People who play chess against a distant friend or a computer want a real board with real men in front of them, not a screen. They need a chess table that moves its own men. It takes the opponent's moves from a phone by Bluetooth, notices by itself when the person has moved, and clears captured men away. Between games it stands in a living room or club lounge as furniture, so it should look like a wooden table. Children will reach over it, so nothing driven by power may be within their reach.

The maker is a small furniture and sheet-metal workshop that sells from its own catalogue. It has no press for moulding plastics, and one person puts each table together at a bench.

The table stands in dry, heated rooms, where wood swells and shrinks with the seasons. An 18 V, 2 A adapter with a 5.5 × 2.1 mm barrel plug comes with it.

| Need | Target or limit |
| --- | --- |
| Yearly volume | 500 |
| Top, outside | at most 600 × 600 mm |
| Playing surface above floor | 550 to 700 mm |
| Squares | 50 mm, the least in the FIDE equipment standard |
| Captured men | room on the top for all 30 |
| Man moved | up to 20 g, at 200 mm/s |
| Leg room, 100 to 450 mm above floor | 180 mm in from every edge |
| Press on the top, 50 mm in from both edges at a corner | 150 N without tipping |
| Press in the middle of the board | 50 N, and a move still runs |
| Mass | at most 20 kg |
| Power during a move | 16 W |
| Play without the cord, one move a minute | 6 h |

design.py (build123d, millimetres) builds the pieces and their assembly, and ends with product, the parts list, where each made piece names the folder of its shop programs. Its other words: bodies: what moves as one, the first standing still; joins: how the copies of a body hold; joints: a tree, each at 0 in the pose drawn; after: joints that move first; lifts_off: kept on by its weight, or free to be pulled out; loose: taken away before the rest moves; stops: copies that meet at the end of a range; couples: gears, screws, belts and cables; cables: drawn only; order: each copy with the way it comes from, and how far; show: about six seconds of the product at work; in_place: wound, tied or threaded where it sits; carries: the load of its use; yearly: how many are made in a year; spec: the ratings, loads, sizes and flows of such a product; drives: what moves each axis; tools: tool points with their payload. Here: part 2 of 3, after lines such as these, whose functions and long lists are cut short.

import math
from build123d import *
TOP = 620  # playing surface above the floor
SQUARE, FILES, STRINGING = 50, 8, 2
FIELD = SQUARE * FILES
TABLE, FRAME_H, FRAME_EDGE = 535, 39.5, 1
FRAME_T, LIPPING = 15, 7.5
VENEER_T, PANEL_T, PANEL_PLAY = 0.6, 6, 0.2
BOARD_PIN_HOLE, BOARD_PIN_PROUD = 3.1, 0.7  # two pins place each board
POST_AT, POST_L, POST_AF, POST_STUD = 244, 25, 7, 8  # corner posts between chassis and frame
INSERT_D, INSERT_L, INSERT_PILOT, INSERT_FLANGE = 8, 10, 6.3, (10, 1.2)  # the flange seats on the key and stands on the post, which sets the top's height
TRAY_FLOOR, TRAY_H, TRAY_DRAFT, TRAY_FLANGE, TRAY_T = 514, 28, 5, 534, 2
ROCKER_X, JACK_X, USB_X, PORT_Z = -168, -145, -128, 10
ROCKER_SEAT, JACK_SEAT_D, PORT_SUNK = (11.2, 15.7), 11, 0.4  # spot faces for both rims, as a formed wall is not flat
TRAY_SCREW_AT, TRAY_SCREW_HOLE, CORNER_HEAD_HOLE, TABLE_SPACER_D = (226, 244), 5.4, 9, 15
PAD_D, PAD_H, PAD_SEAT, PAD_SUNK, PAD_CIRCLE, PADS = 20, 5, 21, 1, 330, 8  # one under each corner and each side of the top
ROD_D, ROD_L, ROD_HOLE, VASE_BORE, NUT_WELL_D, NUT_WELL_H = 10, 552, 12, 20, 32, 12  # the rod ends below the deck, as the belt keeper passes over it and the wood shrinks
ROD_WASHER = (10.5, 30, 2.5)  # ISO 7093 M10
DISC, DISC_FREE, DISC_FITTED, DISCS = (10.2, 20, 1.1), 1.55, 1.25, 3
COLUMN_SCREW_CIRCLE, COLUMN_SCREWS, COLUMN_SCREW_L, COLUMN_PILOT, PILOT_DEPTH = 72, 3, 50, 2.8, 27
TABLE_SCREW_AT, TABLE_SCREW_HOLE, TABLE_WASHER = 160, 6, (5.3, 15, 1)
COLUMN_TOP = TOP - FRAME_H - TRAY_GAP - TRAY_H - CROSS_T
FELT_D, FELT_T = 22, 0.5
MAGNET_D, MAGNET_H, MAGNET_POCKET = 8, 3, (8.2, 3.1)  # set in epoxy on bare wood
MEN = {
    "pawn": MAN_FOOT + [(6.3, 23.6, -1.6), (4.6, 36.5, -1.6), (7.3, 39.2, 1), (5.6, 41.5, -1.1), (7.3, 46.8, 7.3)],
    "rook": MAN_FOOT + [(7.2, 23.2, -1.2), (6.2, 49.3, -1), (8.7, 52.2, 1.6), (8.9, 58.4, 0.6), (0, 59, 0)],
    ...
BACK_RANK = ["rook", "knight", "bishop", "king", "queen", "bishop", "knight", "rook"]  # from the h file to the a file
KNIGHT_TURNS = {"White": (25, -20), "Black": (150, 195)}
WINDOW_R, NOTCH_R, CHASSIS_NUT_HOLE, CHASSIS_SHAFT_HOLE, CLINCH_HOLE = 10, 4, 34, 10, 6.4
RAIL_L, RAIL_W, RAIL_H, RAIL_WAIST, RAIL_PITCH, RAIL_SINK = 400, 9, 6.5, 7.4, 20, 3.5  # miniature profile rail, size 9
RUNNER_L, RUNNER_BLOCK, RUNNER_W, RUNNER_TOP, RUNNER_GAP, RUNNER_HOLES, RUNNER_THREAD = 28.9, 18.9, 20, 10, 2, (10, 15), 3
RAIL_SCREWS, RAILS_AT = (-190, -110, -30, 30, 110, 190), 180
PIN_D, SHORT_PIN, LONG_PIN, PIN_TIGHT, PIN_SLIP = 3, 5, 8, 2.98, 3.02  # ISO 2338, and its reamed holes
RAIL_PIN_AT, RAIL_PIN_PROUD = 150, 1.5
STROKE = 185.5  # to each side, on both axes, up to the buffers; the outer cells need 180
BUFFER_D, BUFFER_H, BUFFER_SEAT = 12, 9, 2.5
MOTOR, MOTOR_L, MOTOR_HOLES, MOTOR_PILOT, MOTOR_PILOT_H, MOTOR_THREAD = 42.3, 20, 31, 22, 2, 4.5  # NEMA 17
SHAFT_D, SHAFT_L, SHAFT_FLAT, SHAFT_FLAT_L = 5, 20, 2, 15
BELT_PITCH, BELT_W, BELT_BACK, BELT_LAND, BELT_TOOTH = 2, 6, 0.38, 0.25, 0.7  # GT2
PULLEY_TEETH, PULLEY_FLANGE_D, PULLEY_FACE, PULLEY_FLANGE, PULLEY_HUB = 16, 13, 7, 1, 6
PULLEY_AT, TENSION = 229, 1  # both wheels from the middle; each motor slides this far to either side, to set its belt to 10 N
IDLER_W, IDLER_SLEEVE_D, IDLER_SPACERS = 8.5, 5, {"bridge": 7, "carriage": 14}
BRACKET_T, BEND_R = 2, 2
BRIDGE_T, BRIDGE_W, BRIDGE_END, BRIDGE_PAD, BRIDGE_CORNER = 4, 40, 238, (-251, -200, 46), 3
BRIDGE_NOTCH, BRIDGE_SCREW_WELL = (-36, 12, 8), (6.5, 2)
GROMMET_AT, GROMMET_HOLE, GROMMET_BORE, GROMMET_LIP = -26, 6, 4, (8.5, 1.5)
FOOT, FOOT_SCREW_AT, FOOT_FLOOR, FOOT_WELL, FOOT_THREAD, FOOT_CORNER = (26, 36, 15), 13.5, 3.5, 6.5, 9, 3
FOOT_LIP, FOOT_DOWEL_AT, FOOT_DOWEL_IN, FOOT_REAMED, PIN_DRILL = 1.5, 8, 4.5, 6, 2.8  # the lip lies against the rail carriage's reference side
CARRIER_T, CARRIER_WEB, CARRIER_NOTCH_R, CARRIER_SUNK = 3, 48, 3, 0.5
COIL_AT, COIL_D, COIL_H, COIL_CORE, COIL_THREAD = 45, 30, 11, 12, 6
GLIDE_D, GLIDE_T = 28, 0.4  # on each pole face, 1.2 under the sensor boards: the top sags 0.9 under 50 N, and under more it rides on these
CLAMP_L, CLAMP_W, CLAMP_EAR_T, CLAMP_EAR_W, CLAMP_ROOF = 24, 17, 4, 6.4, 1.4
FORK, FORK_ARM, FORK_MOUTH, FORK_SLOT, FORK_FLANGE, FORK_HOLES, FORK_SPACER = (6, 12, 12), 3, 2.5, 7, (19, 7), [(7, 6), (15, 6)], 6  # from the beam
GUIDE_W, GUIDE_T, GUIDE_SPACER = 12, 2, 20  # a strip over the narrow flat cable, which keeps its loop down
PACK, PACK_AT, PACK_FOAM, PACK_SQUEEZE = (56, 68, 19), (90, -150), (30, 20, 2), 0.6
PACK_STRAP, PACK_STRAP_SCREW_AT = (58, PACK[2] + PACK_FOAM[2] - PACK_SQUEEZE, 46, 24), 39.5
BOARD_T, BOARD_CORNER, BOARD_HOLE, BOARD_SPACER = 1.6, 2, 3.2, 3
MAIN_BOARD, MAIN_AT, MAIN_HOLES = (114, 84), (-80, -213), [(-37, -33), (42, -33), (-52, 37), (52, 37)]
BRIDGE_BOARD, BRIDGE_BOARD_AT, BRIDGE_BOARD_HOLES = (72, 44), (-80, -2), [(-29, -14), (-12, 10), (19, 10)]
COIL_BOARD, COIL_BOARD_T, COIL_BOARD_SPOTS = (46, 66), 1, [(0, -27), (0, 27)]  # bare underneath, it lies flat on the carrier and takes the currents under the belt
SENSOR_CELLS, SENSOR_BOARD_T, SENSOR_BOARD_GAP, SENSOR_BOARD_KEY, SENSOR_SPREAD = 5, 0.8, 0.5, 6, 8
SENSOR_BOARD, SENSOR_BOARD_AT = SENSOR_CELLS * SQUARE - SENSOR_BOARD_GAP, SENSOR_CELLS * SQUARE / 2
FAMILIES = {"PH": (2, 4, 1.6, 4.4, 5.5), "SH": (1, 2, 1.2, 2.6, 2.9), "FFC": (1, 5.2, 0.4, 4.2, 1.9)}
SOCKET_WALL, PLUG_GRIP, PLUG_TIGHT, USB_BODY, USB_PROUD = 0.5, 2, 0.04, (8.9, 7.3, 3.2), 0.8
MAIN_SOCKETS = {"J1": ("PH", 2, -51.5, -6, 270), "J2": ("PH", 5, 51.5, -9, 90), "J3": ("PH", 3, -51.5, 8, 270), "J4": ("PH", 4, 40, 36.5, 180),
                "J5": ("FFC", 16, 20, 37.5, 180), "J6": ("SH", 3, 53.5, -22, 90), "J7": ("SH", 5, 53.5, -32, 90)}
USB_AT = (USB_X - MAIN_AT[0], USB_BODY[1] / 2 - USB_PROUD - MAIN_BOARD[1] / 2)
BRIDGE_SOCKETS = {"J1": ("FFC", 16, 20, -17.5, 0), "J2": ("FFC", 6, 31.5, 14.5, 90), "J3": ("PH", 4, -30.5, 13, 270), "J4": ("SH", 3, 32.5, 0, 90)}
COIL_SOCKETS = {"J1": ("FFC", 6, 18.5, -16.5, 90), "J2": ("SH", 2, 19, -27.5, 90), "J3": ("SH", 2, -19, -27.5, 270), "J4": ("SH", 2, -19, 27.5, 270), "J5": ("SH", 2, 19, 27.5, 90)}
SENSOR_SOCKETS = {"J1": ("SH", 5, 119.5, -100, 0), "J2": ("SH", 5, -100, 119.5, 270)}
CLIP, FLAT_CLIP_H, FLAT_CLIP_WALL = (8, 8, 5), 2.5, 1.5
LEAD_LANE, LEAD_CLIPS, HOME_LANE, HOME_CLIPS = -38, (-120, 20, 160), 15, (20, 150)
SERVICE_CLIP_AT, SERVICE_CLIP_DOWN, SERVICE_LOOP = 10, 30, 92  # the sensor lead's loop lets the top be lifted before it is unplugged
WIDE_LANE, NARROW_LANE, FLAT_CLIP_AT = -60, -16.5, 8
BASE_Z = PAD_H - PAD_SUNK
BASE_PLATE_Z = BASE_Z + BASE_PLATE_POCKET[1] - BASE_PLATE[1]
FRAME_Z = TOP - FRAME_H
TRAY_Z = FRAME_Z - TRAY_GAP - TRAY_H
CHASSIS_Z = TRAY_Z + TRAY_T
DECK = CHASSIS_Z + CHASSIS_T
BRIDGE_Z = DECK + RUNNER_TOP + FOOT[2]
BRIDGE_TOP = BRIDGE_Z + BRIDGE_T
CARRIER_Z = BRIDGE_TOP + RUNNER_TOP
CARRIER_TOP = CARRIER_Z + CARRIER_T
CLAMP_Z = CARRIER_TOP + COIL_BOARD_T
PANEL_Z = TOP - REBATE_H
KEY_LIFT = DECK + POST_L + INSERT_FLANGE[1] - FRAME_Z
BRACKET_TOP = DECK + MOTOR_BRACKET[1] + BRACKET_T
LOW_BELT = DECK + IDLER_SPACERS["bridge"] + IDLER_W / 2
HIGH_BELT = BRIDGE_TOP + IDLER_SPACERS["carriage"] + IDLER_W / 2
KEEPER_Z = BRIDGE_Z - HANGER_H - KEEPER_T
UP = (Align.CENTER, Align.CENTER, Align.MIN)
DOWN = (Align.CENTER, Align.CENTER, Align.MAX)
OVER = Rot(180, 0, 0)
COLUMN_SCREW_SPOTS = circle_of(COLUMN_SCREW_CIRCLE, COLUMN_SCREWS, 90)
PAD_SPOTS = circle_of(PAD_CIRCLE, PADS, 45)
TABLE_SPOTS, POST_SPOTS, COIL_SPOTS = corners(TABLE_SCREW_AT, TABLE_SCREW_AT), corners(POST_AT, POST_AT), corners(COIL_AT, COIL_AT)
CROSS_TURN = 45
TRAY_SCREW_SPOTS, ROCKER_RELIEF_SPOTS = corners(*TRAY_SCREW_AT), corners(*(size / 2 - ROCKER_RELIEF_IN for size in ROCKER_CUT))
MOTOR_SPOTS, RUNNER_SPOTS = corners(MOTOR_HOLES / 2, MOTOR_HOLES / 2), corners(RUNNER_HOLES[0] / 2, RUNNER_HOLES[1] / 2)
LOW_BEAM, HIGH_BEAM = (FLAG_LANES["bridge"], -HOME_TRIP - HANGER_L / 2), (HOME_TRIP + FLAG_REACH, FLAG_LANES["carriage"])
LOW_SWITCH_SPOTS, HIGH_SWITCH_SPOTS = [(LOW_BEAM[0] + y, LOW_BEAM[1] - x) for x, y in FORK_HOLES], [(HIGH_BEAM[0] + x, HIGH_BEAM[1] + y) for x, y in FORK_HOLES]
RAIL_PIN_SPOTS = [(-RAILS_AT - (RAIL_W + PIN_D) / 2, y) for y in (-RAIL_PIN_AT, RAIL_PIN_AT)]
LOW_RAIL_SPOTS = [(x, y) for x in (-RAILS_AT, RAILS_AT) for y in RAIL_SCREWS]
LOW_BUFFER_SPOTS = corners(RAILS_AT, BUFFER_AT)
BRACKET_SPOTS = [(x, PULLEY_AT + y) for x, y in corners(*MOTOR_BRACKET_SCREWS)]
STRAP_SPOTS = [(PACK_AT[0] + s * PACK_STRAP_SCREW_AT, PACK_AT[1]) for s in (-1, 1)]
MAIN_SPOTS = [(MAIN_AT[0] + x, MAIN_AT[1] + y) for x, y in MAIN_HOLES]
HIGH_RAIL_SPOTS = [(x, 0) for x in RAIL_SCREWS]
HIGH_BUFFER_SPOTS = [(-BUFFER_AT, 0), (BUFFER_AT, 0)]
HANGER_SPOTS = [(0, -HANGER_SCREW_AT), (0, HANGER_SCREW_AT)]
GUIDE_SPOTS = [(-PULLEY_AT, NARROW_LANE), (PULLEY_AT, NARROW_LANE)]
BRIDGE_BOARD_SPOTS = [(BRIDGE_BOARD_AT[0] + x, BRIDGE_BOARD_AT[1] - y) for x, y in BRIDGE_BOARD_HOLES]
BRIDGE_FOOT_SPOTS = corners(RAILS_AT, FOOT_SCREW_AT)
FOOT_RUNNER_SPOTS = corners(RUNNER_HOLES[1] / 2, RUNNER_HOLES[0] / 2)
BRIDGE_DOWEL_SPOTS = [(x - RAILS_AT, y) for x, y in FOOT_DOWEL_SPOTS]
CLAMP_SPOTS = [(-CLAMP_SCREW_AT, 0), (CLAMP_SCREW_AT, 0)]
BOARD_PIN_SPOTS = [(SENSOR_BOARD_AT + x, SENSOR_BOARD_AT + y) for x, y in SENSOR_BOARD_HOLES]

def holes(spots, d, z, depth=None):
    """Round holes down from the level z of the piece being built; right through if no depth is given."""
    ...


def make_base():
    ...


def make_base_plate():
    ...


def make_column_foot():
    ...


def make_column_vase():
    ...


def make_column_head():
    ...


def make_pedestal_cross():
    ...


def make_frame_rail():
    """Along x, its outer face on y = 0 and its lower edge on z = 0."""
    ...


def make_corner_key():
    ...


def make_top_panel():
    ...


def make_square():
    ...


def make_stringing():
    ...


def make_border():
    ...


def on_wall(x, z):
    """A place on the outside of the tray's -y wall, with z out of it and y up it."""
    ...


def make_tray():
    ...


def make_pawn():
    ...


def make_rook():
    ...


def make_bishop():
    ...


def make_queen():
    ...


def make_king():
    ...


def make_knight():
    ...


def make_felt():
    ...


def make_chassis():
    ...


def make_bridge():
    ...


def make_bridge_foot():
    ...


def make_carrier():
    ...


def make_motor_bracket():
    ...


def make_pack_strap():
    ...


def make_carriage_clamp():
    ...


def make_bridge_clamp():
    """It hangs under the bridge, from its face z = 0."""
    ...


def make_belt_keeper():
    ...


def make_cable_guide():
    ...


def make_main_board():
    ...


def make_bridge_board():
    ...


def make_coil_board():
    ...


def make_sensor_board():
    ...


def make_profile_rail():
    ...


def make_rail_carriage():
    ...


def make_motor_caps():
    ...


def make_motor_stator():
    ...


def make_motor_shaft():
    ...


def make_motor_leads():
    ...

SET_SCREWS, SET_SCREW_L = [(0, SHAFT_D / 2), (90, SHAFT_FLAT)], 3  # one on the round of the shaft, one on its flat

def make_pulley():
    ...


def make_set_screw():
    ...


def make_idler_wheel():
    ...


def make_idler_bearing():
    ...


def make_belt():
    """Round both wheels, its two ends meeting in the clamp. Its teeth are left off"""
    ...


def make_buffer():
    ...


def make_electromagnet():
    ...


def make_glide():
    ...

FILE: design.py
# ---------------------------------------------------------------- bought: switches, sockets, pack
def make_home_switch():
    """Its beam is the z axis; the flag comes along x, and the slot opens towards -y."""
    thick, deep, high = FORK
    with BuildPart() as switch:
        with Locations((0, -FORK_MOUTH, 0)):
            Box(*FORK, align=(Align.CENTER, Align.MIN, Align.MIN))
        with Locations((0, deep - FORK_MOUTH, 0)):
            Box(*FORK_FLANGE, FORK_ARM, align=(Align.MIN, Align.MAX, Align.MIN))
        with Locations((0, -FORK_MOUTH, high / 2)):
            Box(thick, FORK_SLOT, high - 2 * FORK_ARM, align=(Align.CENTER, Align.MIN, Align.CENTER), mode=Mode.SUBTRACT)
        holes(FORK_HOLES, 3.2, FORK_ARM)
    return switch.part


ROCKER_RIM, ROCKER_SIZE, ROCKER_DEPTH, ROCKER_TILT, ROCKER_TABS = (15, 10.5, 1.5), (8.5, 13.5), 10.5, 11, (0, 5)


def make_rocker_housing():
    wide, long = ROCKER_SIZE
    with BuildPart() as housing:
        Box(*ROCKER_RIM, align=UP)
        fillet(housing.edges().filter_by(Axis.Z), 1)
        chamfer(housing.faces().sort_by(Axis.Z)[-1].edges(), 0.5)
        Box(long - 0.3, wide - 0.3, ROCKER_DEPTH, align=DOWN)
        with BuildSketch(Plane.XZ):  # snap wedges
            Polygon((long / 2 - 0.2, -1), (long / 2 - 0.2, -6.8), (long / 2 + 0.55, -2.4), align=None)
            mirror(about=Plane.YZ)
        extrude(amount=1.9, both=True)
        with Locations((0, 0, -4)):
            Box(long - 2.3, wide - 1.7, long, align=UP, mode=Mode.SUBTRACT)
        with Locations(Location((0, 0, ROCKER_RIM[2] / 2), (90, 0, 0))):
            Cylinder(0.65, wide - 0.8, mode=Mode.SUBTRACT)
        with Locations(*[(x, 0, -ROCKER_DEPTH) for x in ROCKER_TABS]):
            Box(0.8, 2.8, 6, align=DOWN)
    return housing.part


def make_rocker():
    wide, long = ROCKER_SIZE
    r, rise = long / 2 - 1.3, (long / 2 - 1.3) * math.tan(math.radians(ROCKER_TILT))
    with BuildPart() as rocker:
        with BuildSketch(Plane(Pos(0, 0, ROCKER_RIM[2] / 2) * Rot(0, -ROCKER_TILT, 0) * Rot(90, 0, 0))):
            Circle(r)
            Polygon((0, 1.05), (-r, 1.05 + rise), (-r, -2), (r, -2), (r, 1.05 + rise), align=None, mode=Mode.INTERSECT)
        extrude(amount=wide / 2 - 1, both=True)
        with Locations(Location((0, 0, ROCKER_RIM[2] / 2), (90, 0, 0))):
            Cylinder(0.6, wide - 0.9)
    return rocker.part


JACK_THREAD, JACK_L, JACK_TAGS = 8, 12, 4


def make_power_socket():
    """For a 5.5 x 2.1 barrel plug."""
    with BuildPart() as socket:
        Cylinder(5, 1, align=UP)
        chamfer(socket.edges().group_by(Axis.Z)[-1], 0.4)
        Cylinder(JACK_THREAD / 2, JACK_L, align=DOWN)
        holes([(0, 0)], 5.8, 1, 10)
        Cylinder(1, 9, align=DOWN)
        with Locations((0, 0, -JACK_L), (0, 2.8, -JACK_L)):
            Box(1.8, 0.4, JACK_TAGS, align=DOWN)
    return socket.part


def make_power_socket_nut():
    return hex_nut(JACK_THREAD, 10, 2)


def socket_room(family, ways):
    """Width, depth and height of the mouth, and the y of its front."""
    pitch, more, back, front, high = FAMILIES[family]
    if family == "FFC":
        return pitch * (ways + 1) + 0.2, front - 1, 0.5, -front
    return pitch * ways + more - 2 * SOCKET_WALL, front + back - 2 * SOCKET_WALL, high - 2 * SOCKET_WALL, -front


def board_socket(family, ways):
    pitch, more, back, front, high = FAMILIES[family]
    wide, deep, tall, mouth = socket_room(family, ways)
    with BuildPart() as socket:
        with Locations((0, mouth, high / 2)):
            Box(pitch * ways + more, front + back, high, align=(Align.CENTER, Align.MIN, Align.CENTER))
            Box(wide, deep, tall, align=(Align.CENTER, Align.MIN, Align.CENTER), mode=Mode.SUBTRACT)
            if family != "FFC":  # keyway
                Box(wide / 3, deep, high, align=(Align.CENTER, Align.MIN, Align.MIN), mode=Mode.SUBTRACT)
    return socket.part


def lead_plug(family, ways):
    high = FAMILIES[family][4]
    wide, deep, tall, mouth = socket_room(family, ways)
    with BuildPart() as plug:
        with Locations((0, mouth, high / 2)):
            Box(wide + PLUG_TIGHT, deep, tall, align=(Align.CENTER, Align.MIN, Align.CENTER))
            Box(wide / 3, deep, high / 2, align=(Align.CENTER, Align.MIN, Align.MIN))  # key
            Box(wide + 2 * SOCKET_WALL, PLUG_GRIP, tall, align=(Align.CENTER, Align.MAX, Align.CENTER))
    return plug.part


def make_usb_socket():
    wide, deep, high = USB_BODY
    with BuildPart() as socket:
        with BuildSketch(Plane.XZ.offset(deep / 2)):
            with Locations((0, high / 2)):
                SlotOverall(wide, high)
        extrude(amount=-deep)
        with BuildSketch(Plane.XZ.offset(deep / 2)):  # USB-C mouth and tongue
            with Locations((0, high / 2)):
                SlotOverall(8.3, 2.6)
                Rectangle(6.7, 0.7, mode=Mode.SUBTRACT)
        extrude(amount=-6.2, mode=Mode.SUBTRACT)
    return socket.part


def make_battery_pack():
    with BuildPart() as pack:
        Box(*PACK, align=UP)
        fillet(pack.edges().filter_by(Axis.Y), 9)
    return pack.part


def make_foam_pad():
    with BuildPart() as pad:
        Box(*PACK_FOAM, align=DOWN)
    return pad.part


def make_cable_clip():
    with BuildPart() as clip:
        Box(*CLIP, align=UP)
        fillet(clip.edges().filter_by(Axis.X).group_by(Axis.Z)[-1], 2)
        with Locations(Location((0, 0, CLIP[2] / 2), (0, 90, 0))):
            Cylinder(1.6, CLIP[0], mode=Mode.SUBTRACT)
        with Locations((0, 0, CLIP[2] / 2)):
            Box(CLIP[0], 1.2, CLIP[2], align=UP, mode=Mode.SUBTRACT)
    return clip.part


def make_grommet():
    lip_d, lip_t = GROMMET_LIP
    with BuildPart() as grommet:
        with Locations((0, 0, lip_t / 2), (0, 0, -BRIDGE_T - lip_t / 2)):
            Cylinder(lip_d / 2, lip_t)
        fillet(grommet.edges().filter_by(GeomType.CIRCLE), 0.5)
        Cylinder(GROMMET_HOLE / 2, BRIDGE_T, align=DOWN)
        holes([(0, 0)], GROMMET_BORE, lip_t)
    return grommet.part


def flat_clip(ways):
    with BuildPart() as clip:
        Box(CLIP[0], ways + 1 + 2 * FLAT_CLIP_WALL, FLAT_CLIP_H, align=UP)
        with Locations((0, 0, FLAT_CLIP_H / 2)):
            Box(CLIP[0], ways + 1.2, 0.6, mode=Mode.SUBTRACT)
    return clip.part


# ---------------------------------------------------------------- bought: fasteners
def key_socket(face, across, depth):
    with BuildPart(mode=Mode.PRIVATE) as key:
        with BuildSketch(face):
            RegularPolygon(across / 2, 6, major_radius=False)
        extrude(amount=-depth)
    add(key.part, mode=Mode.SUBTRACT)


def screw(head, d, length):
    """A "cap", "button", "sunk" or "wood" screw; the origin is where the head bears, or the top of a countersunk one."""
    r, tip = d / 2, 1.2 * d if head == "wood" else 0.12 * d
    top, heads = {"cap": (d, [(r, 0), (0.92 * d, 0), (0.92 * d, 0.9 * d), (0.83 * d, d)]),
                  "button": (0.55 * d, [(r, 0), (0.95 * d, 0), (0.95 * d, 0.08 * d), (0.72 * d, 0.37 * d), (0.39 * d, 0.55 * d)]),
                  "sunk": (0, [(r, -0.62 * d), (1.12 * d, 0)]), "wood": (0, [(r, -r), (d, 0)])}[head]
    with BuildPart() as piece:
        with BuildSketch(Plane.XZ):
            Polygon((0, -length), (max(r - tip, 0.15), -length), (r, tip - length), *heads, (0, top), align=None)
        revolve(axis=Axis.Z)
        key_socket(Plane.XY.offset(top), {3: 2.5, 4: 3}[d] if head == "cap" else {3: 2, 4: 2.5, 5: 3}[d], 0.35 * d)
    return piece.part


def sleeve(bore, outside, length):
    with BuildPart() as ring:
        Cylinder(outside / 2, length, align=UP)
        holes([(0, 0)], bore, length)
    return ring.part


def hex_nut(d, across, high):
    with BuildPart() as nut:
        with BuildSketch():
            RegularPolygon(across / 2, 6, major_radius=False)
        extrude(amount=high)
        holes([(0, 0)], d, high)
    return nut.part


def dowel(length):
    with BuildPart() as pin:
        Cylinder(PIN_D / 2, length, align=UP)
        chamfer(pin.edges().filter_by(GeomType.CIRCLE), 0.3)
    return pin.part


def make_disc_spring():
    """As it is fitted, its outer edge on z = 0."""
    bore, outside, thick = DISC
    with BuildPart() as disc:
        with BuildSketch(Plane.XZ):
            Polygon((outside / 2, 0), (outside / 2, thick), (bore / 2, DISC_FITTED), (bore / 2, DISC_FITTED - thick), align=None)
        revolve(axis=Axis.Z)
    return disc.part


def make_clinch_nut():
    with BuildPart() as nut:
        Cylinder(4.35, 2, align=UP)
        Cylinder(CLINCH_HOLE / 2, 0.9, align=DOWN)
        holes([(0, 0)], 5, 2)
    return nut.part


def make_corner_post():
    with BuildPart() as post:
        with BuildSketch():
            RegularPolygon(POST_AF / 2, 6, major_radius=False)
        extrude(amount=POST_L)
        Cylinder(2, POST_L + POST_STUD, align=UP)
        Cylinder(2, POST_STUD, align=UP, mode=Mode.SUBTRACT)
    return post.part


def make_wood_insert():
    with BuildPart() as insert:
        Cylinder(INSERT_FLANGE[0] / 2, INSERT_FLANGE[1], align=UP)
        Cylinder(INSERT_D / 2, INSERT_L - INSERT_FLANGE[1], align=DOWN)
        holes([(0, 0)], 4, 0)
        key_socket(Plane.XY.offset(INSERT_FLANGE[1]), 4.2, 3)
    return insert.part


def make_tie_rod():
    with BuildPart() as rod:
        Cylinder(ROD_D / 2, ROD_L, align=DOWN)
        chamfer(rod.edges().group_by(Axis.Z)[0], 0.6)
    return rod.part


def make_floor_pad():
    with BuildPart() as pad:
        Cone(8.4, PAD_D / 2, PAD_H, align=DOWN)
    return pad.part


def make_magnet():
    with BuildPart() as magnet:
        Cylinder(MAGNET_D / 2, MAGNET_H, align=UP)
        chamfer(magnet.edges().filter_by(GeomType.CIRCLE), 0.2)
    return magnet.part


# ---------------------------------------------------------------- places
def at(spots, z, turn=Location()):
    return [Pos(x, y, z) * turn for x, y in spots]


def cell(rank, file):
    """The middle of a square; ranks count from white, files from h."""
    return (rank - (FILES - 1) / 2) * SQUARE, (file - (FILES - 1) / 2) * SQUARE


SIDES = [Rot(0, 0, 90 * k) for k in range(4)]
LIGHT_CELLS, DARK_CELLS = ([(rank, file) for rank in range(FILES) for file in range(FILES) if (rank + file) % 2 == odd] for odd in (0, 1))
LINE_UP = {}  # piece: its cells and turns
for colour, home, ahead, facing in (("White", 0, 1, 0), ("Black", FILES - 1, FILES - 2, 180)):
    LINE_UP[f"{colour} pawn"] = [(ahead, file, 0) for file in range(FILES)]
    for kind in dict.fromkeys(BACK_RANK):
        files = [file for file in range(FILES) if BACK_RANK[file] == kind]
        turns = KNIGHT_TURNS[colour] if kind == "knight" else (facing, facing)
        LINE_UP[f"{colour} {kind}"] = [(home, file, turn) for file, turn in zip(files, turns)]
STANDS = {name: [Pos(*cell(rank, file), TOP + FELT_T) * Rot(0, 0, turn) for rank, file, turn in spots] for name, spots in LINE_UP.items()}
ALL_STANDS = [place for places in STANDS.values() for place in places]

ALONG_Y = Rot(0, 0, -90)
DISCS_Z = TRAY_Z - NUT_WELL_H + ROD_WASHER[2]
DISC_STACK = [Pos(0, 0, DISCS_Z + (k + k % 2) * DISC_FITTED) * Rot(180 * (k % 2), 0, 0) for k in range(DISCS)]  # every other one turned over
RAILS = [Pos(-RAILS_AT, 0, DECK) * ALONG_Y, Pos(RAILS_AT, 0, DECK) * ALONG_Y, Pos(0, 0, BRIDGE_TOP)]
MOTORS = [Pos(0, PULLEY_AT, BRACKET_TOP) * Rot(0, 0, 90) * OVER, Pos(-PULLEY_AT, 0, BRIDGE_Z)]
PULLEY_MIDDLE = PULLEY_HUB + PULLEY_FLANGE + PULLEY_FACE / 2
PULLEYS = [Pos(0, PULLEY_AT, LOW_BELT - PULLEY_MIDDLE - 0.25) * ALONG_Y, Pos(-PULLEY_AT, 0, HIGH_BELT - PULLEY_MIDDLE - 0.25)]
GRUBS = [pulley * Rot(0, 0, turn) * Pos(start + SET_SCREW_L, 0, PULLEY_HUB / 2) * Rot(0, 90, 0) for pulley in PULLEYS for turn, start in SET_SCREWS]
IDLERS = [Pos(0, -PULLEY_AT, LOW_BELT - IDLER_W / 2), Pos(PULLEY_AT, 0, HIGH_BELT - IDLER_W / 2)]
HOME_SWITCHES = [Pos(*LOW_BEAM, DECK) * ALONG_Y, Pos(*HIGH_BEAM, BRIDGE_TOP + FORK_SPACER)]
FEET = [Pos(-RAILS_AT, 0, DECK + RUNNER_TOP), Pos(RAILS_AT, 0, DECK + RUNNER_TOP) * Rot(0, 0, 180)]
QUARTERS = [side * ALONG_Y for side in SIDES]
BUFFERS = at(LOW_BUFFER_SPOTS, DECK) + at(HIGH_BUFFER_SPOTS, BRIDGE_TOP)
ROCKER = Pos(0, 0, TRAY_Z) * on_wall(ROCKER_X, PORT_Z) * Pos(0, 0, -PORT_SUNK) * Rot(0, 0, 90)
JACK = Pos(0, 0, TRAY_Z) * on_wall(JACK_X, PORT_Z) * Pos(0, 0, -PORT_SUNK)
BOARDS = {"Main board-1": (Pos(*MAIN_AT, DECK + BOARD_SPACER), BOARD_T, MAIN_SOCKETS),
          "Bridge board-1": (Pos(*BRIDGE_BOARD_AT, BRIDGE_Z - BOARD_SPACER) * OVER, BOARD_T, BRIDGE_SOCKETS),
          "Coil board-1": (Pos(0, 0, CARRIER_TOP), COIL_BOARD_T, COIL_SOCKETS),
          **{f"Sensor board-{k + 1}": (quarter * Pos(SENSOR_BOARD_AT, SENSOR_BOARD_AT, PANEL_Z - SENSOR_BOARD_T), SENSOR_BOARD_T, SENSOR_SOCKETS) for k, quarter in enumerate(QUARTERS)}}
SOCKETS = {(board, ref): (family, ways, place * Pos(x, y, thick) * Rot(0, 0, turn))
           for board, (place, thick, sockets) in BOARDS.items() for ref, (family, ways, x, y, turn) in sockets.items()}
EDGE_CLIPS = {ref: Pos(SERVICE_CLIP_AT, MAIN_AT[1] + MAIN_SOCKETS[ref][3], DECK) for ref in ("J2", "J6", "J7")}  # they keep these leads down, clear of belt and idler
FRAME_CLIP = Pos(SERVICE_CLIP_AT, FRAME_T - TABLE / 2, TOP - SERVICE_CLIP_DOWN) * Rot(-90, 0, 0)
CHAIN_END = ("Sensor board-4", "J2")  # the last sensor board's outlet stays empty
PLUGS = {key: entry for key, entry in SOCKETS.items() if entry[0] != "FFC" and key != CHAIN_END}


def connectors(table, family, ways):
    shape = (board_socket if table is SOCKETS else lead_plug)(family, ways)
    return [place * shape for f, n, place in table.values() if (f, n) == (family, ways)]


def copies(shape, places):
    return [place * shape for place in places]


if __name__ == "__main__":
    men = {kind: make() for kind, make in dict(pawn=make_pawn, rook=make_rook, knight=make_knight, bishop=make_bishop, queen=make_queen, king=make_king).items()}
    square = make_square()
    assembly = Compound(children=[
        Pos(0, 0, BASE_Z) * make_base(),  # Base-1
        Pos(0, 0, BASE_PLATE_Z) * make_base_plate(),  # Base plate-1
        *copies(make_floor_pad(), at(PAD_SPOTS, PAD_H)),  # Floor pad
        Location() * make_column_foot(),  # Column foot-1
        Location() * make_column_vase(),  # Column vase-1
        Location() * make_column_head(),  # Column head-1
        Pos(0, 0, COLUMN_TOP) * Rot(0, 0, CROSS_TURN) * make_pedestal_cross(),  # Pedestal cross-1
        *copies(screw("wood", 4, COLUMN_SCREW_L), at(COLUMN_SCREW_SPOTS, BASE_PLATE_Z, OVER) + at(COLUMN_SCREW_SPOTS, TRAY_Z)),  # Column screw
        Pos(0, 0, BASE_PLATE_Z + ROD_L) * make_tie_rod(),  # Tie rod-1
        Pos(0, 0, TRAY_Z - NUT_WELL_H) * sleeve(*ROD_WASHER),  # Tie rod washer-1
        *copies(make_disc_spring(), DISC_STACK),  # Disc spring
        Pos(0, 0, DISCS_Z + DISCS * DISC_FITTED) * hex_nut(ROD_D, 16, 8.4),  # Tie rod nut-1
        *copies(sleeve(TABLE_WASHER[0], TABLE_SPACER_D, TRAY_T), at(TABLE_SPOTS, TRAY_Z)),  # Table spacer
        *copies(sleeve(*TABLE_WASHER), at(TABLE_SPOTS, COLUMN_TOP, OVER)),  # Table washer
        *copies(screw("button", 5, 35), at(TABLE_SPOTS, COLUMN_TOP - TABLE_WASHER[2], OVER)),  # Table screw
        *copies(screw("button", 4, 6), at(TRAY_SCREW_SPOTS, TRAY_Z, OVER)),  # Tray screw
        Pos(0, 0, TRAY_Z) * make_tray(),  # Tray-1
        ROCKER * make_rocker_housing(),  # Power switch-1
        ROCKER * make_rocker(),  # Power switch rocker-1
        JACK * make_power_socket(),  # Power socket-1
        JACK * Pos(0, 0, PORT_SUNK - TRAY_T) * OVER * make_power_socket_nut(),  # Power socket nut-1
        *copies(make_frame_rail(), [side * Pos(0, -TABLE / 2, FRAME_Z) for side in SIDES]),  # Frame rail
        *copies(make_corner_key(), [side * Pos(POST_AT, POST_AT, FRAME_Z + KEY_LIFT) for side in SIDES]),  # Corner key
        *copies(make_wood_insert(), [side * Pos(POST_AT, POST_AT, FRAME_Z + KEY_LIFT) * OVER for side in SIDES]),  # Wood insert
        *copies(make_corner_post(), [side * Pos(POST_AT, POST_AT, DECK) for side in SIDES]),  # Corner post
        *copies(screw("button", 4, 10), [side * Pos(POST_AT, POST_AT, CHASSIS_Z) * OVER for side in SIDES]),  # Corner screw
        Pos(0, 0, PANEL_Z) * make_top_panel(),  # Top panel-1
        *copies(dowel(SHORT_PIN), [quarter * place for quarter in QUARTERS for place in at(BOARD_PIN_SPOTS, PANEL_Z - BOARD_PIN_PROUD)]),  # Board pin
        *copies(square, at([cell(*c) for c in LIGHT_CELLS], TOP - VENEER_T)),  # Maple square
        *copies(square, at([cell(*c) for c in DARK_CELLS], TOP - VENEER_T)),  # Walnut square
        *copies(make_stringing(), [side * Pos(0, -FIELD / 2, TOP - VENEER_T) for side in SIDES]),  # Stringing
        *copies(make_border(), [side * Pos(0, -FIELD / 2 - STRINGING, TOP - VENEER_T) for side in SIDES]),  # Border veneer
        *copies(men["pawn"], STANDS["White pawn"]),  # White pawn
        *copies(men["rook"], STANDS["White rook"]),  # White rook
        *copies(men["knight"], STANDS["White knight"]),  # White knight
        *copies(men["bishop"], STANDS["White bishop"]),  # White bishop
        *copies(men["king"], STANDS["White king"]),  # White king
        *copies(men["queen"], STANDS["White queen"]),  # White queen
        *copies(men["pawn"], STANDS["Black pawn"]),  # Black pawn
        *copies(men["rook"], STANDS["Black rook"]),  # Black rook
        *copies(men["knight"], STANDS["Black knight"]),  # Black knight
        *copies(men["bishop"], STANDS["Black bishop"]),  # Black bishop
        *copies(men["king"], STANDS["Black king"]),  # Black king
        *copies(men["queen"], STANDS["Black queen"]),  # Black queen
        *copies(make_magnet(), [place * Pos(0, 0, MAGNET_POCKET[1] - MAGNET_H) for place in ALL_STANDS]),  # Magnet
        *copies(make_felt(), [place * Pos(0, 0, -FELT_T) for place in ALL_STANDS]),  # Felt
        Pos(0, 0, CHASSIS_Z) * make_chassis(),  # Chassis-1
        *copies(make_clinch_nut(), at(TABLE_SPOTS, DECK)),  # Clinch nut
        *copies(dowel(SHORT_PIN), at(RAIL_PIN_SPOTS, DECK + RAIL_PIN_PROUD - SHORT_PIN)),  # Rail pin
        *copies(make_profile_rail(), RAILS),  # Profile rail
        *copies(make_rail_carriage(), RAILS),  # Rail carriage
        *copies(screw("cap", 3, 6), at(LOW_RAIL_SPOTS, DECK + RAIL_H - RAIL_SINK) + at(HIGH_RAIL_SPOTS, BRIDGE_TOP + RAIL_H - RAIL_SINK)),  # Rail screw
        *copies(make_buffer(), BUFFERS),  # Buffer
        *copies(screw("button", 3, 6), [place * Pos(0, 0, BUFFER_SEAT) for place in BUFFERS]),  # Buffer screw, thread lock
        *copies(make_motor_caps(), MOTORS),  # Motor caps
        *copies(make_motor_stator(), MOTORS),  # Motor stator
        *copies(make_motor_shaft(), MOTORS),  # Motor shaft
        *copies(make_motor_leads(), MOTORS),  # Motor leads
        *copies(make_pulley(), PULLEYS),  # Pulley
        *copies(make_set_screw(), GRUBS),  # Set screw, thread lock
        *copies(make_idler_bearing(), IDLERS),  # Idler bearing
        *copies(make_idler_wheel(), IDLERS),  # Idler wheel
        Pos(0, -PULLEY_AT, DECK) * sleeve(3.2, 6, IDLER_SPACERS["bridge"]),  # Short idler spacer-1
        Pos(PULLEY_AT, 0, BRIDGE_TOP) * sleeve(3.2, 6, IDLER_SPACERS["carriage"]),  # Long idler spacer-1
        IDLERS[0] * Pos(0, 0, IDLER_W) * screw("button", 3, 18),  # Short idler screw, thread lock-1
        IDLERS[1] * Pos(0, 0, IDLER_W) * screw("button", 3, 30),  # Long idler screw, thread lock-1
        *copies(make_belt(), [Pos(0, 0, LOW_BELT) * ALONG_Y, Pos(0, 0, HIGH_BELT)]),  # Timing belt
        Pos(0, PULLEY_AT, DECK) * make_motor_bracket(),  # Motor bracket-1
        *copies(screw("button", 3, 5), [MOTORS[0] * place for place in at(MOTOR_SPOTS, BRACKET_T)] + at(BRACKET_SPOTS + STRAP_SPOTS, DECK + BRACKET_T)),  # Bracket screw, thread lock
        *copies(screw("button", 3, 8), [MOTORS[1] * place for place in at(MOTOR_SPOTS, BRIDGE_T)]),  # Motor screw, thread lock
        *copies(make_home_switch(), HOME_SWITCHES),  # Home switch
        *copies(sleeve(3.2, 6, FORK_SPACER), at(HIGH_SWITCH_SPOTS, BRIDGE_TOP)),  # Switch spacer
        *copies(screw("button", 3, 6), at(LOW_SWITCH_SPOTS, DECK + FORK_ARM)),  # Short switch screw
        *copies(screw("button", 3, 12), at(HIGH_SWITCH_SPOTS, BRIDGE_TOP + FORK_SPACER + FORK_ARM)),  # Long switch screw
        *copies(make_bridge_foot(), FEET),  # Bridge foot
        *copies(dowel(LONG_PIN), at(BRIDGE_DOWEL_SPOTS, BRIDGE_Z - FOOT_DOWEL_IN)),  # Bridge dowel
        *copies(screw("cap", 3, 6), [foot * place for foot in FEET for place in at(FOOT_RUNNER_SPOTS, FOOT_FLOOR)]),  # Foot screw, thread lock
        Pos(0, 0, BRIDGE_Z) * make_bridge(),  # Bridge-1
        *copies(screw("button", 3, 8), at(BRIDGE_FOOT_SPOTS, BRIDGE_TOP - BRIDGE_SCREW_WELL[1])),  # Bridge screw
        Pos(0, 0, BRIDGE_Z) * Rot(0, 0, 90) * OVER * make_bridge_clamp(),  # Bridge belt clamp-1
        Pos(0, 0, KEEPER_Z) * make_belt_keeper(),  # Belt keeper-1
        Pos(0, 0, CLAMP_Z) * make_carriage_clamp(),  # Carriage belt clamp-1
        *copies(screw("sunk", 3, 25), at(HANGER_SPOTS, KEEPER_Z, OVER)),  # Bridge clamp screw
        *copies(screw("button", 3, 8), at(CLAMP_SPOTS, CLAMP_Z + CLAMP_EAR_T)),  # Carriage clamp screw
        Pos(0, 0, CARRIER_Z) * make_carrier(),  # Magnet carrier-1
        *copies(screw("sunk", 3, 5), at(RUNNER_SPOTS, CARRIER_TOP - CARRIER_SUNK)),  # Carrier screw, thread lock
        *copies(make_electromagnet(), at(COIL_SPOTS, CARRIER_TOP)),  # Electromagnet
        *copies(make_glide(), at(COIL_SPOTS, CARRIER_TOP + COIL_H)),  # Glide
        *copies(screw("sunk", 3, 8), at(COIL_SPOTS, CARRIER_Z, OVER)),  # Electromagnet screw, thread lock
        Pos(*PACK_AT, DECK) * make_battery_pack(),  # Battery pack-1
        Pos(*PACK_AT, DECK + PACK_STRAP[1]) * make_foam_pad(),  # Foam pad-1
        Pos(*PACK_AT, DECK) * make_pack_strap(),  # Pack strap-1
        BOARDS["Main board-1"][0] * make_main_board(),  # Main board-1
        BOARDS["Bridge board-1"][0] * make_bridge_board(),  # Bridge board-1
        BOARDS["Coil board-1"][0] * make_coil_board(),  # Coil board-1
        *copies(make_sensor_board(), [BOARDS[f"Sensor board-{k}"][0] for k in (1, 2, 3, 4)]),  # Sensor board
        *copies(sleeve(3.2, 6, BOARD_SPACER), at(MAIN_SPOTS, DECK) + at(BRIDGE_BOARD_SPOTS, BRIDGE_Z, OVER)),  # Board spacer
        *copies(screw("button", 3, 8), at(MAIN_SPOTS, DECK + BOARD_SPACER + BOARD_T) + at(BRIDGE_BOARD_SPOTS, BRIDGE_Z - BOARD_SPACER - BOARD_T, OVER)),  # Board screw
        *copies(screw("button", 3, 4), at(COIL_BOARD_SPOTS, CLAMP_Z)),  # Coil board screw
        BOARDS["Main board-1"][0] * Pos(*USB_AT, BOARD_T) * make_usb_socket(),  # USB socket-1
        *connectors(SOCKETS, "PH", 2),  # PH2 socket
        *connectors(SOCKETS, "PH", 3),  # PH3 socket
        *connectors(SOCKETS, "PH", 4),  # PH4 socket
        *connectors(SOCKETS, "PH", 5),  # PH5 socket
        *connectors(SOCKETS, "SH", 2),  # SH2 socket
        *connectors(SOCKETS, "SH", 3),  # SH3 socket
        *connectors(SOCKETS, "SH", 5),  # SH5 socket
        *connectors(SOCKETS, "FFC", 6),  # FFC6 socket
        *connectors(SOCKETS, "FFC", 16),  # FFC16 socket
        *connectors(PLUGS, "PH", 2),  # PH2 plug
        *connectors(PLUGS, "PH", 3),  # PH3 plug
        *connectors(PLUGS, "PH", 4),  # PH4 plug
        *connectors(PLUGS, "PH", 5),  # PH5 plug
        *connectors(PLUGS, "SH", 2),  # SH2 plug
        *connectors(PLUGS, "SH", 3),  # SH3 plug
        *connectors(PLUGS, "SH", 5),  # SH5 plug

        *copies(make_cable_clip(), at([(LEAD_LANE, y) for y in LEAD_CLIPS], DECK, ALONG_Y) + at([(x, HOME_LANE) for x in HOME_CLIPS], BRIDGE_TOP) + [*EDGE_CLIPS.values(), FRAME_CLIP]),  # Cable clip
        Pos(GROMMET_AT, HOME_LANE, BRIDGE_TOP) * make_grommet(),  # Grommet-1
        Pos(WIDE_LANE, FLAT_CLIP_AT, DECK) * ALONG_Y * flat_clip(16),  # Wide flat clip-1
        Pos(FLAT_CLIP_AT, NARROW_LANE, BRIDGE_TOP) * flat_clip(6),  # Narrow flat clip-1
        Pos(0, NARROW_LANE, BRIDGE_TOP + GUIDE_SPACER) * make_cable_guide(),  # Cable guide-1
        *copies(sleeve(3.2, 6, GUIDE_SPACER), at(GUIDE_SPOTS, BRIDGE_TOP)),  # Guide spacer
        *copies(screw("button", 3, 25), at(GUIDE_SPOTS, BRIDGE_TOP + GUIDE_SPACER + GUIDE_T)),  # Guide screw, thread lock
    ])


# ---------------------------------------------------------------- product
def named(piece, last=1, first=1):
    return [f"{piece}-{k}" for k in range(first, last + 1)]


def numbered(table, word):
    """The copy's name of each socket or plug."""
    kinds = [f"{family}{ways} {word}" for family, ways, _ in table.values()]
    return {key: f"{kind}-{kinds[:k + 1].count(kind)}" for k, (key, kind) in enumerate(zip(table, kinds))}


SOCKET_COPIES, PLUG_COPIES = numbered(SOCKETS, "socket"), numbered(PLUGS, "plug")
MAN_COPIES = [copy for name, places in STANDS.items() for copy in named(name, len(places))]
MAN_CELLS = [(rank, file) for spots in LINE_UP.values() for rank, file, _ in spots]
SQUARE_COPIES = dict(zip(LIGHT_CELLS + DARK_CELLS, named("Maple square", len(LIGHT_CELLS)) + named("Walnut square", len(DARK_CELLS))))
MAN_PARTS = {man: [man, f"Magnet-{k}", f"Felt-{k}"] for k, man in enumerate(MAN_COPIES, 1)}
OPENING = {"e2 pawn": ("White pawn-4", (2, 0)), "e7 pawn": ("Black pawn-4", (-2, 0)), "d1 queen": ("White queen-1", (4, -4))}


def on_board(table, board):
    return [copy for (name, _), copy in table.items() if name == board]


def made(folder, material, finish):
    return {"folder": folder, "material": material, "finish": finish}


def unit(name, material, finish, grams, **more):
    return {"bought": name, "material": material, "finish": finish, "grams": grams, **more}


def thread(male, d, pitch, start, end):
    return {"male": male, "d": d, "pitch": pitch, "from": list(start), "to": list(end)}


def tapped(spots, d, pitch, top, deep):
    return [thread(False, d, pitch, (x, y, top), (x, y, top - deep)) for x, y in spots]


def put(pieces, way, travel):
    return {"put": [pieces] if isinstance(pieces, str) else pieces, "from": list(way), "travel": travel}


def group(name, first, *steps):
    return {"group": name, "steps": [{"put": [first] if isinstance(first, str) else first}, *steps]}


def point(place, *local):
    return [round(v, 2) for v in (place * Pos(*local)).position]


def heading(place, *local):
    return [round(v, 3) for v in (place * Pos(*local)).position - place.position]


ABOVE, BELOW, EAST, WEST, NORTH, SOUTH = (0, 0, 1), (0, 0, -1), (1, 0, 0), (-1, 0, 0), (0, 1, 0), (0, -1, 0)
BOARD_BODIES = {"Bridge board-1": "bridge", "Coil board-1": "carriage"}


def lead_end(board, ref, leaving=False, aside=0):
    """Where a lead meets its plug, or a flat cable its socket."""
    family, ways, place = SOCKETS[board, ref]
    _, deep, _, mouth = socket_room(family, ways)
    y = mouth + deep if family == "FFC" else mouth - PLUG_GRIP
    return [BOARD_BODIES.get(board, "frame"), point(place, aside, y, FAMILIES[family][4] / 2), heading(place, 0, -1 if leaving else 1, 0)]


def cable(d, finish, *through):
    return {"d": d, "finish": finish, "through": [[body, [round(v, 2) for v in spot], list(way)] for body, spot, way in through]}


def plug_steps(board):
    return [put(PLUG_COPIES[key], heading(PLUGS[key][2], 0, -1, 0), 6) for key in PLUGS if key[0] == board]


def pulley_steps(k, way):
    return [put(f"Pulley-{k}", way, 25), *[put(f"Set screw, thread lock-{n}", heading(GRUBS[n - 1], 0, 0, 1), 6) for n in (2 * k - 1, 2 * k)]]


def board_group(board, *more):
    face = heading(BOARDS[board][0], 0, 0, 1)
    return group(board.lower(), board, put(on_board(SOCKET_COPIES, board) + list(more), face, 10))


def sensor_steps(board):
    """Its leads are plugged in, and it goes past the corner key on to its two pins."""
    built = board_group(board)
    built["steps"] += plug_steps(board)
    return [built, {"put": [f"@{board.lower()}"], "path": [[0, 0, -8], heading(BOARDS[board][0], -20, -20, 0), [0, 0, -40]]}]


MOTOR_NAME = "NEMA stepper motor 17, 42 x 20, D shaft 5, 0.14 N m, 1 A"
RAIL_NAME = f"miniature profile rail 9 x {RAIL_L} with carriage"
PULLEY_NAME = "drive pulley for 6 mm GT2 belt, 16 teeth, bore 5, hub tapped twice M3"
IDLER_NAME = "idler pulley GT2, 16 teeth, 6 mm belt, on ball bearings, bore 3"
ROCKER_NAME = "snap-in rocker switch 15 x 10.5, 30 V 3 A"
JACK_NAME = "DC panel socket 5.5 x 2.1, M8, 30 V 3 A"
CONNECTOR_NAMES = {"PH": ("JST PH {} way side-entry socket, 2 A", "JST PH {} way crimp plug, 2 A", 0.2), "SH": ("JST SH {} way side-entry socket, 1 A", "JST SH {} way crimp plug, 1 A", 0.04),
                   "FFC": ("flat cable socket, 1 mm pitch, {} way, 1 A", "", 0.04)}
FLAT_Z, LEAD_Z = FLAT_CLIP_H / 2, CLIP[2] / 2
MM_A_DEGREE = PULLEY_TEETH * BELT_PITCH / 360
FORK_LEAD = (0, FORK[1] - FORK_MOUTH, FORK_ARM / 2)  # where a home switch's lead leaves it
BOARD_EDGE_LANE = (FRAME_T - TABLE / 2 - SENSOR_BOARD_AT - SENSOR_BOARD / 2) / 2  # between the frame and the sensor boards
COIL_LEADS = {ref: Pos(*COIL_SPOTS[k], CARRIER_TOP) * Rot(0, 0, turn) for ref, k, turn in (("J2", 1, 225), ("J3", 0, 135), ("J4", 2, 45), ("J5", 3, 315))}  # each lead leaves towards the middle
WIDE_LOOP, NARROW_LOOP = 126, 128  # where the rolling bends of the flat cables lie with the gantry in the middle
MOTOR_PARTS = ("Motor caps", "Motor stator", "Motor shaft", "Motor leads")


def under(man, coil, move=(0, 0)):
    """The gantry's place that brings one electromagnet under a man, before or after his move."""
    rank, file = MAN_CELLS[MAN_COPIES.index(man)]
    x, y = cell(rank + move[0], file + move[1])
    return {"carriage": x - COIL_SPOTS[coil][0], "bridge": y - COIL_SPOTS[coil][1]}


product = {
    "name": "Robotic chess table",
    "yearly": 500,
    "pieces": {
        "Base": made("base", "MDF", "black paint"),
        "Base plate": made("base_plate", "mild steel S235", "black paint"),
        "Column foot": made("column_foot", "beech", "black paint"),
        "Column vase": made("column_vase", "beech", "black paint"),
        "Column head": made("column_head", "beech", "black paint"),
        "Pedestal cross": made("pedestal_cross", "plywood", "black paint"),
        "Tray": made("tray", "ABS", "black plastic"),
        # Frame, border and dark squares are all oiled walnut; teak and acacia only name its tones. The top is sanded and oiled once it is glued up, not piece by piece
        "Frame rail": made("frame_rail", "walnut", "teak"),
        "Corner key": made("corner_key", "plywood", "plywood"),
        "Top panel": made("top_panel", "plywood", "plywood"),
        "Maple square": made("maple_square", "maple", "maple"),
        "Walnut square": made("walnut_square", "walnut", "acacia"),
        "Stringing": made("stringing", "maple", "maple"),
        "Border veneer": made("border_veneer", "walnut", "teak"),
        **{f"{colour} {kind}": made(f"{colour.lower()}_{kind}", wood, wood) for colour, wood in (("White", "beech"), ("Black", "walnut")) for kind in MEN},
        "Felt": made("felt", "felt", "#2a2a2a felt"),
        "Chassis": made("chassis", "aluminium 6061-T6", "aluminium"),
        "Bridge": made("bridge", "aluminium 6061-T6", "aluminium"),
        "Bridge foot": made("bridge_foot", "aluminium 6061-T6", "aluminium"),
        "Magnet carrier": made("magnet_carrier", "aluminium 6061-T6", "aluminium"),
        "Belt keeper": made("belt_keeper", "aluminium 6061-T6", "aluminium"),
        "Cable guide": made("cable_guide", "aluminium 5052-H32", "aluminium"),
        "Motor bracket": made("motor_bracket", "aluminium 5052-H32", "aluminium"),
        "Pack strap": made("pack_strap", "aluminium 5052-H32", "aluminium"),
        "Bridge belt clamp": made("bridge_belt_clamp", "PETG", "black plastic"),
        "Carriage belt clamp": made("carriage_belt_clamp", "PETG", "black plastic"),
        **{f"{name} board": made(f"{name.lower()}_board", "FR4", "green plastic") for name in ("Main", "Bridge", "Coil", "Sensor")},
        "Floor pad": {"bought": f"FOOT {PAD_D}x{PAD_H}"},
        "Column screw": {"bought": f"WOOD 4x{COLUMN_SCREW_L}"},
        "Tie rod": {"bought": f"ROD M{ROD_D}x{ROD_L}"},  # set in the base plate with thread lock
        "Disc spring": unit(f"disc spring {DISC[1]} x {DISC[0]} x {DISC[2]}, DIN 2093 series A, {DISC_FREE} high when free", "spring steel", "blackened steel", 2),
        "Tie rod washer": unit("large steel washer ISO 7093 M10, 30 x 2.5", "steel", "zinc steel", 12),
        "Tie rod nut": {"bought": "ISO4032 M10"},
        "Table spacer": unit("thick steel washer DIN 7349 M5, 15 x 2", "steel", "zinc steel", 2.4),
        "Table washer": unit("large steel washer ISO 7093 M5, 15 x 1", "steel", "blackened steel", 1.2),
        "Table screw": {"bought": "ISO7380 M5x35", "finish": "blackened steel"},
        "Tray screw": {"bought": "ISO7380 M4x6", "finish": "blackened steel"},  # holds only the cover, snug and with a nylon locking patch
        "Corner screw": {"bought": "ISO7380 M4x10", "finish": "blackened steel"},
        "Magnet": {"bought": f"MAGNET {MAGNET_D}x{MAGNET_H}"},
        "Clinch nut": {"bought": "CLINCH M5"},
        **{name: {"bought": size} for name, size in {
            "Board pin": f"ISO2338 {PIN_D}x{SHORT_PIN}", "Rail pin": f"ISO2338 {PIN_D}x{SHORT_PIN}", "Bridge dowel": f"ISO2338 {PIN_D}x{LONG_PIN}",
            "Rail screw": "ISO4762 M3x6", "Bridge screw": "ISO7380 M3x8", "Board screw": "ISO7380 M3x8", "Coil board screw": "ISO7380 M3x4",
            # These four have a nylon locking patch, as liquid thread lock would craze the plastic
            "Bridge clamp screw": "ISO10642 M3x25", "Carriage clamp screw": "ISO7380 M3x8", "Short switch screw": "ISO7380 M3x6", "Long switch screw": "ISO7380 M3x12",
            "Buffer screw, thread lock": "ISO7380 M3x6", "Bracket screw, thread lock": "ISO7380 M3x5", "Motor screw, thread lock": "ISO7380 M3x8", "Guide screw, thread lock": "ISO7380 M3x25",
            "Short idler screw, thread lock": "ISO7380 M3x18", "Long idler screw, thread lock": "ISO7380 M3x30", "Electromagnet screw, thread lock": "ISO10642 M3x8",
            "Foot screw, thread lock": "ISO4762 M3x6", "Carrier screw, thread lock": "ISO10642 M3x5"}.items()},  # the last two end 0.5 above the floor of a rail carriage's holes
        "Wood insert": unit(f"screw-in wood insert M4 x {INSERT_L}, hex drive, with flange", "zinc", "zinc steel", 0.9,
                            threads=[thread(True, INSERT_D, -2.5, (0, 0, 0), (0, 0, INSERT_FLANGE[1] - INSERT_L)), thread(False, 4, 0.7, (0, 0, INSERT_FLANGE[1] - 3), (0, 0, INSERT_FLANGE[1] - INSERT_L))]),
        "Corner post": unit(f"hexagon standoff M4 x {POST_L}, male and female", "brass", "brass", 9,
                            threads=[thread(True, 4, 0.7, (0, 0, POST_L), (0, 0, POST_L + POST_STUD)), thread(False, 4, 0.7, (0, 0, 0), (0, 0, POST_STUD))]),
        "Profile rail": unit(RAIL_NAME, "stainless steel", "steel", 152),
        "Rail carriage": unit(RAIL_NAME, "stainless steel", "steel", 16, threads=tapped(RUNNER_SPOTS, 3, 0.5, RUNNER_TOP, RUNNER_THREAD)),
        "Buffer": unit(f"rubber buffer {BUFFER_D} x {BUFFER_H} with a moulded-in steel washer, for an M3 screw", "rubber", "black rubber", 0.7),
        "Motor caps": unit(MOTOR_NAME, "aluminium", "aluminium", 34.4, threads=tapped(MOTOR_SPOTS, 3, 0.5, 0, MOTOR_THREAD)),
        "Motor stator": unit(MOTOR_NAME, "steel", "blackened steel", 91.7),
        "Motor shaft": unit(MOTOR_NAME, "steel", "steel", 3.8),
        "Motor leads": unit(MOTOR_NAME, "PVC", "black plastic", 0.2),
        "Pulley": unit(PULLEY_NAME, "aluminium", "aluminium", 3.3,
                       threads=[thread(False, 3, 0.5, point(Rot(0, 0, turn), SHAFT_D / 2, 0, PULLEY_HUB / 2), point(Rot(0, 0, turn), PULLEY_FLANGE_D / 2, 0, PULLEY_HUB / 2)) for turn, _ in SET_SCREWS]),
        "Set screw, thread lock": {"bought": f"ISO4026 M3x{SET_SCREW_L}", "finish": "blackened steel"},
        "Idler bearing": unit(IDLER_NAME, "steel", "steel", 1.2),
        "Idler wheel": unit(IDLER_NAME, "aluminium", "aluminium", 0.9),
        "Short idler spacer": unit(f"aluminium spacer 6 x 3.2 x {IDLER_SPACERS['bridge']}", "aluminium", "aluminium", 0.4),
        "Long idler spacer": unit(f"aluminium spacer 6 x 3.2 x {IDLER_SPACERS['carriage']}", "aluminium", "aluminium", 0.7),
        "Board spacer": unit(f"aluminium spacer 6 x 3.2 x {BOARD_SPACER}", "aluminium", "aluminium", 0.2),
        "Switch spacer": unit(f"aluminium spacer 6 x 3.2 x {FORK_SPACER}", "aluminium", "aluminium", 0.3),
        "Guide spacer": unit(f"aluminium spacer 6 x 3.2 x {GUIDE_SPACER}", "aluminium", "aluminium", 1.1),
        "Timing belt": unit(f"timing belt GT2, 6 wide, open, cut {4 * PULLEY_AT + PULLEY_TEETH * BELT_PITCH} long, glass cord", "rubber", "black rubber", 7.5, flexible=True),
        "Electromagnet": unit(f"holding electromagnet {COIL_D} x {COIL_H}, 9 ohm, 5 V 2.8 W lasting, 9 V 9 W at 25% duty", "steel", "zinc steel", 45, threads=[thread(False, 3, 0.5, (0, 0, 0), (0, 0, COIL_THREAD))]),
        "Glide": unit(f"self-adhesive nylon glide disc, {GLIDE_D} x {GLIDE_T}", "PA6", "white plastic", 0.3),
        "Home switch": unit("slotted optical sensor, slot 6, 5 to 24 V, NPN output, with three-core lead", "PBT", "black plastic", 1.5),
        "Power switch": unit(ROCKER_NAME, "PA6", "black plastic", 1.6),
        "Power switch rocker": unit(ROCKER_NAME, "PA6", "black plastic", 0.3),
        "Power socket": unit(JACK_NAME, "brass", "blackened steel", 3.5, threads=[thread(True, JACK_THREAD, 0.75, (0, 0, 0), (0, 0, -JACK_L + 3))]),
        "Power socket nut": unit("panel nut M8 x 0.75", "brass", "nickel", 0.6, threads=[thread(False, JACK_THREAD, 0.75, (0, 0, 0), (0, 0, 2))]),
        "USB socket": unit("USB-C socket, 16 contacts", "stainless steel", "steel", 0.7),
        "Battery pack": unit("lithium-ion pack 3S 18650, 11.1 V 2.6 Ah, with protection and balancing board and thermistor", "steel", "blue plastic", 150),
        "Foam pad": unit("double-sided adhesive foam pad {} x {} x {}".format(*PACK_FOAM), "foam", "black rubber", 0.2),
        "Cable clip": unit("self-adhesive cable clip for 3 mm", "PA6", "black plastic", 0.3),
        "Grommet": unit(f"rubber grommet for a {GROMMET_HOLE} mm hole, {GROMMET_HOLE} x {GROMMET_BORE}, {BRIDGE_T} mm panel", "rubber", "black rubber", 0.2, flexible=True),
        "Wide flat clip": unit("self-adhesive flat cable clip, 17 wide", "PA6", "black plastic", 0.4),
        "Narrow flat clip": unit("self-adhesive flat cable clip, 7 wide", "PA6", "black plastic", 0.2),
        **{f"{family}{ways} {word}": unit(CONNECTOR_NAMES[family][k].format(ways), "PA6", "white plastic", round(CONNECTOR_NAMES[family][2] * (ways + 1), 2))
           for k, (table, word) in enumerate(((SOCKETS, "socket"), (PLUGS, "plug"))) for family, ways, _ in table.values()},
    },
    "bodies": {
        "frame": ["Base-1"],
        "bridge": ["Bridge-1", *named("Rail carriage", 2), *named("Bridge foot", 2), *named("Foot screw, thread lock", 8), *named("Bridge screw", 4), "Profile rail-3", *named("Rail screw", 18, 13),
                   *named("Buffer", 6, 5), *named("Buffer screw, thread lock", 6, 5), "Motor caps-2", "Motor stator-2", "Motor leads-2", *named("Motor screw, thread lock", 4), "Idler bearing-2",
                   "Long idler spacer-1", "Long idler screw, thread lock-1", "Timing belt-2", "Home switch-2", *named("Switch spacer", 2), *named("Long switch screw", 2),
                   "Bridge belt clamp-1", "Belt keeper-1", *named("Bridge clamp screw", 2), *named("Bridge dowel", 2), "Cable guide-1", *named("Guide spacer", 2), *named("Guide screw, thread lock", 2),
                   "Bridge board-1", *named("Board spacer", 7, 5), *named("Board screw", 7, 5), *on_board(SOCKET_COPIES, "Bridge board-1"), *on_board(PLUG_COPIES, "Bridge board-1"),
                   *named("Cable clip", 5, 4), "Narrow flat clip-1", "Grommet-1"],
        "carriage": ["Magnet carrier-1", "Rail carriage-3", *named("Carrier screw, thread lock", 4), *named("Electromagnet", 4), *named("Electromagnet screw, thread lock", 4), "Carriage belt clamp-1",
                     *named("Carriage clamp screw", 2), *named("Glide", 4), "Coil board-1", *named("Coil board screw", 2), *on_board(SOCKET_COPIES, "Coil board-1"),
                     *on_board(PLUG_COPIES, "Coil board-1")],
        **{f"{axis} {part}": pieces for k, axis in ((1, "bridge"), (2, "carriage")) for part, pieces in (
            ("rotor", [f"Motor shaft-{k}", f"Pulley-{k}", *named("Set screw, thread lock", 2 * k, 2 * k - 1)]), ("idler", [f"Idler wheel-{k}"]))},
        "rocker": ["Power switch rocker-1"],
        **{name: MAN_PARTS[man] for name, (man, _) in OPENING.items()},
    },
    # The sensor boards go on last, to the finished top, by a film that peels off warm, so that one can be changed.
    "joins": [
        *[[pad, "Base-1", "glue"] for pad in named("Floor pad", PADS)],
        ["Column foot-1", "Column vase-1", "glue"], ["Column vase-1", "Column head-1", "glue"],
        *[[f"Frame rail-{k + 1}", other, "glue"] for k in range(4) for other in (f"Frame rail-{(k + 1) % 4 + 1}", f"Corner key-{(k + 2) % 4 + 1}", f"Corner key-{(k + 3) % 4 + 1}", "Top panel-1")],
        *[[veneer, "Top panel-1", "glue"] for veneer in [*SQUARE_COPIES.values(), *named("Stringing", 4), *named("Border veneer", 4), *named("Sensor board", 4), *named("Board pin", 8)]],
        *[[part, man, "glue"] for man, parts in MAN_PARTS.items() for part in parts[1:]],
        *[[MAN_PARTS[man][2], SQUARE_COPIES[spot], "rests"] for man, spot in zip(MAN_COPIES, MAN_CELLS) if man not in [copy for copy, _ in OPENING.values()]],
        *[[copy, "Chassis-1", "press"] for copy in named("Clinch nut", 4) + named("Rail pin", 2)], *[[pin, "Bridge foot-1", "press"] for pin in named("Bridge dowel", 2)],
        *[[f"Glide-{k}", f"Electromagnet-{k}", "glue"] for k in (1, 2, 3, 4)],
        ["Power switch-1", "Tray-1", "snap"], ["Foam pad-1", "Pack strap-1", "glue"], ["Foam pad-1", "Battery pack-1", "glue"], ["USB socket-1", "Main board-1", "solder"],
        *[[copy, board, "solder"] for (board, _), copy in SOCKET_COPIES.items()],
        *[[copy, SOCKET_COPIES[key], "press"] for key, copy in PLUG_COPIES.items()],
        *[[clip, "Chassis-1", "glue"] for clip in [*named("Cable clip", 3), *named("Cable clip", 8, 6), "Wide flat clip-1"]], ["Cable clip-9", "Frame rail-1", "glue"],
        *[[clip, "Bridge-1", "glue"] for clip in [*named("Cable clip", 5, 4), "Narrow flat clip-1"]],
    ],
    "joints": [
        {"name": "bridge", "type": "slide", "on": "frame", "moves": "bridge", "at": [0, 0, DECK + RAIL_H], "axis": NORTH, "range": [-STROKE, STROKE]},
        {"name": "carriage", "type": "slide", "on": "bridge", "moves": "carriage", "at": [0, 0, BRIDGE_TOP + RAIL_H], "axis": EAST, "range": [-STROKE, STROKE]},
        *[joint for k, (axis, on) in enumerate((("bridge", "frame"), ("carriage", "bridge"))) for joint in (
            {"name": f"{axis} rotor", "type": "hinge", "on": on, "moves": f"{axis} rotor", "at": point(PULLEYS[k], 0, 0, PULLEY_MIDDLE), "axis": ABOVE},
            {"name": f"{axis} idler", "type": "hinge", "on": on, "moves": f"{axis} idler", "at": point(IDLERS[k], 0, 0, IDLER_W / 2), "axis": ABOVE})],
        {"name": "rocker", "type": "hinge", "on": "frame", "moves": "rocker", "at": point(ROCKER, 0, 0, ROCKER_RIM[2] / 2), "axis": heading(ROCKER, 0, 1, 0), "range": [0, 2 * ROCKER_TILT]},
        *[{"name": name, "type": "slide", "on": "frame", "moves": name, "at": [*cell(*MAN_CELLS[MAN_COPIES.index(man)]), TOP], "axis": [round(v / math.hypot(*move), 4) for v in move] + [0],
           "range": [0, round(SQUARE * math.hypot(*move), 1)], "lifts_off": True, "loose": True, **({"after": {"e2 pawn": 2 * SQUARE}} if "queen" in name else {})} for name, (man, move) in OPENING.items()],
    ],
    "stops": [{"joint": "bridge", "at": -STROKE, "between": ["Rail carriage-1", "Buffer-1"]}, {"joint": "bridge", "at": STROKE, "between": ["Rail carriage-1", "Buffer-3"]},
              {"joint": "carriage", "at": -STROKE, "between": ["Rail carriage-3", "Buffer-5"]}, {"joint": "carriage", "at": STROKE, "between": ["Rail carriage-3", "Buffer-6"]}],
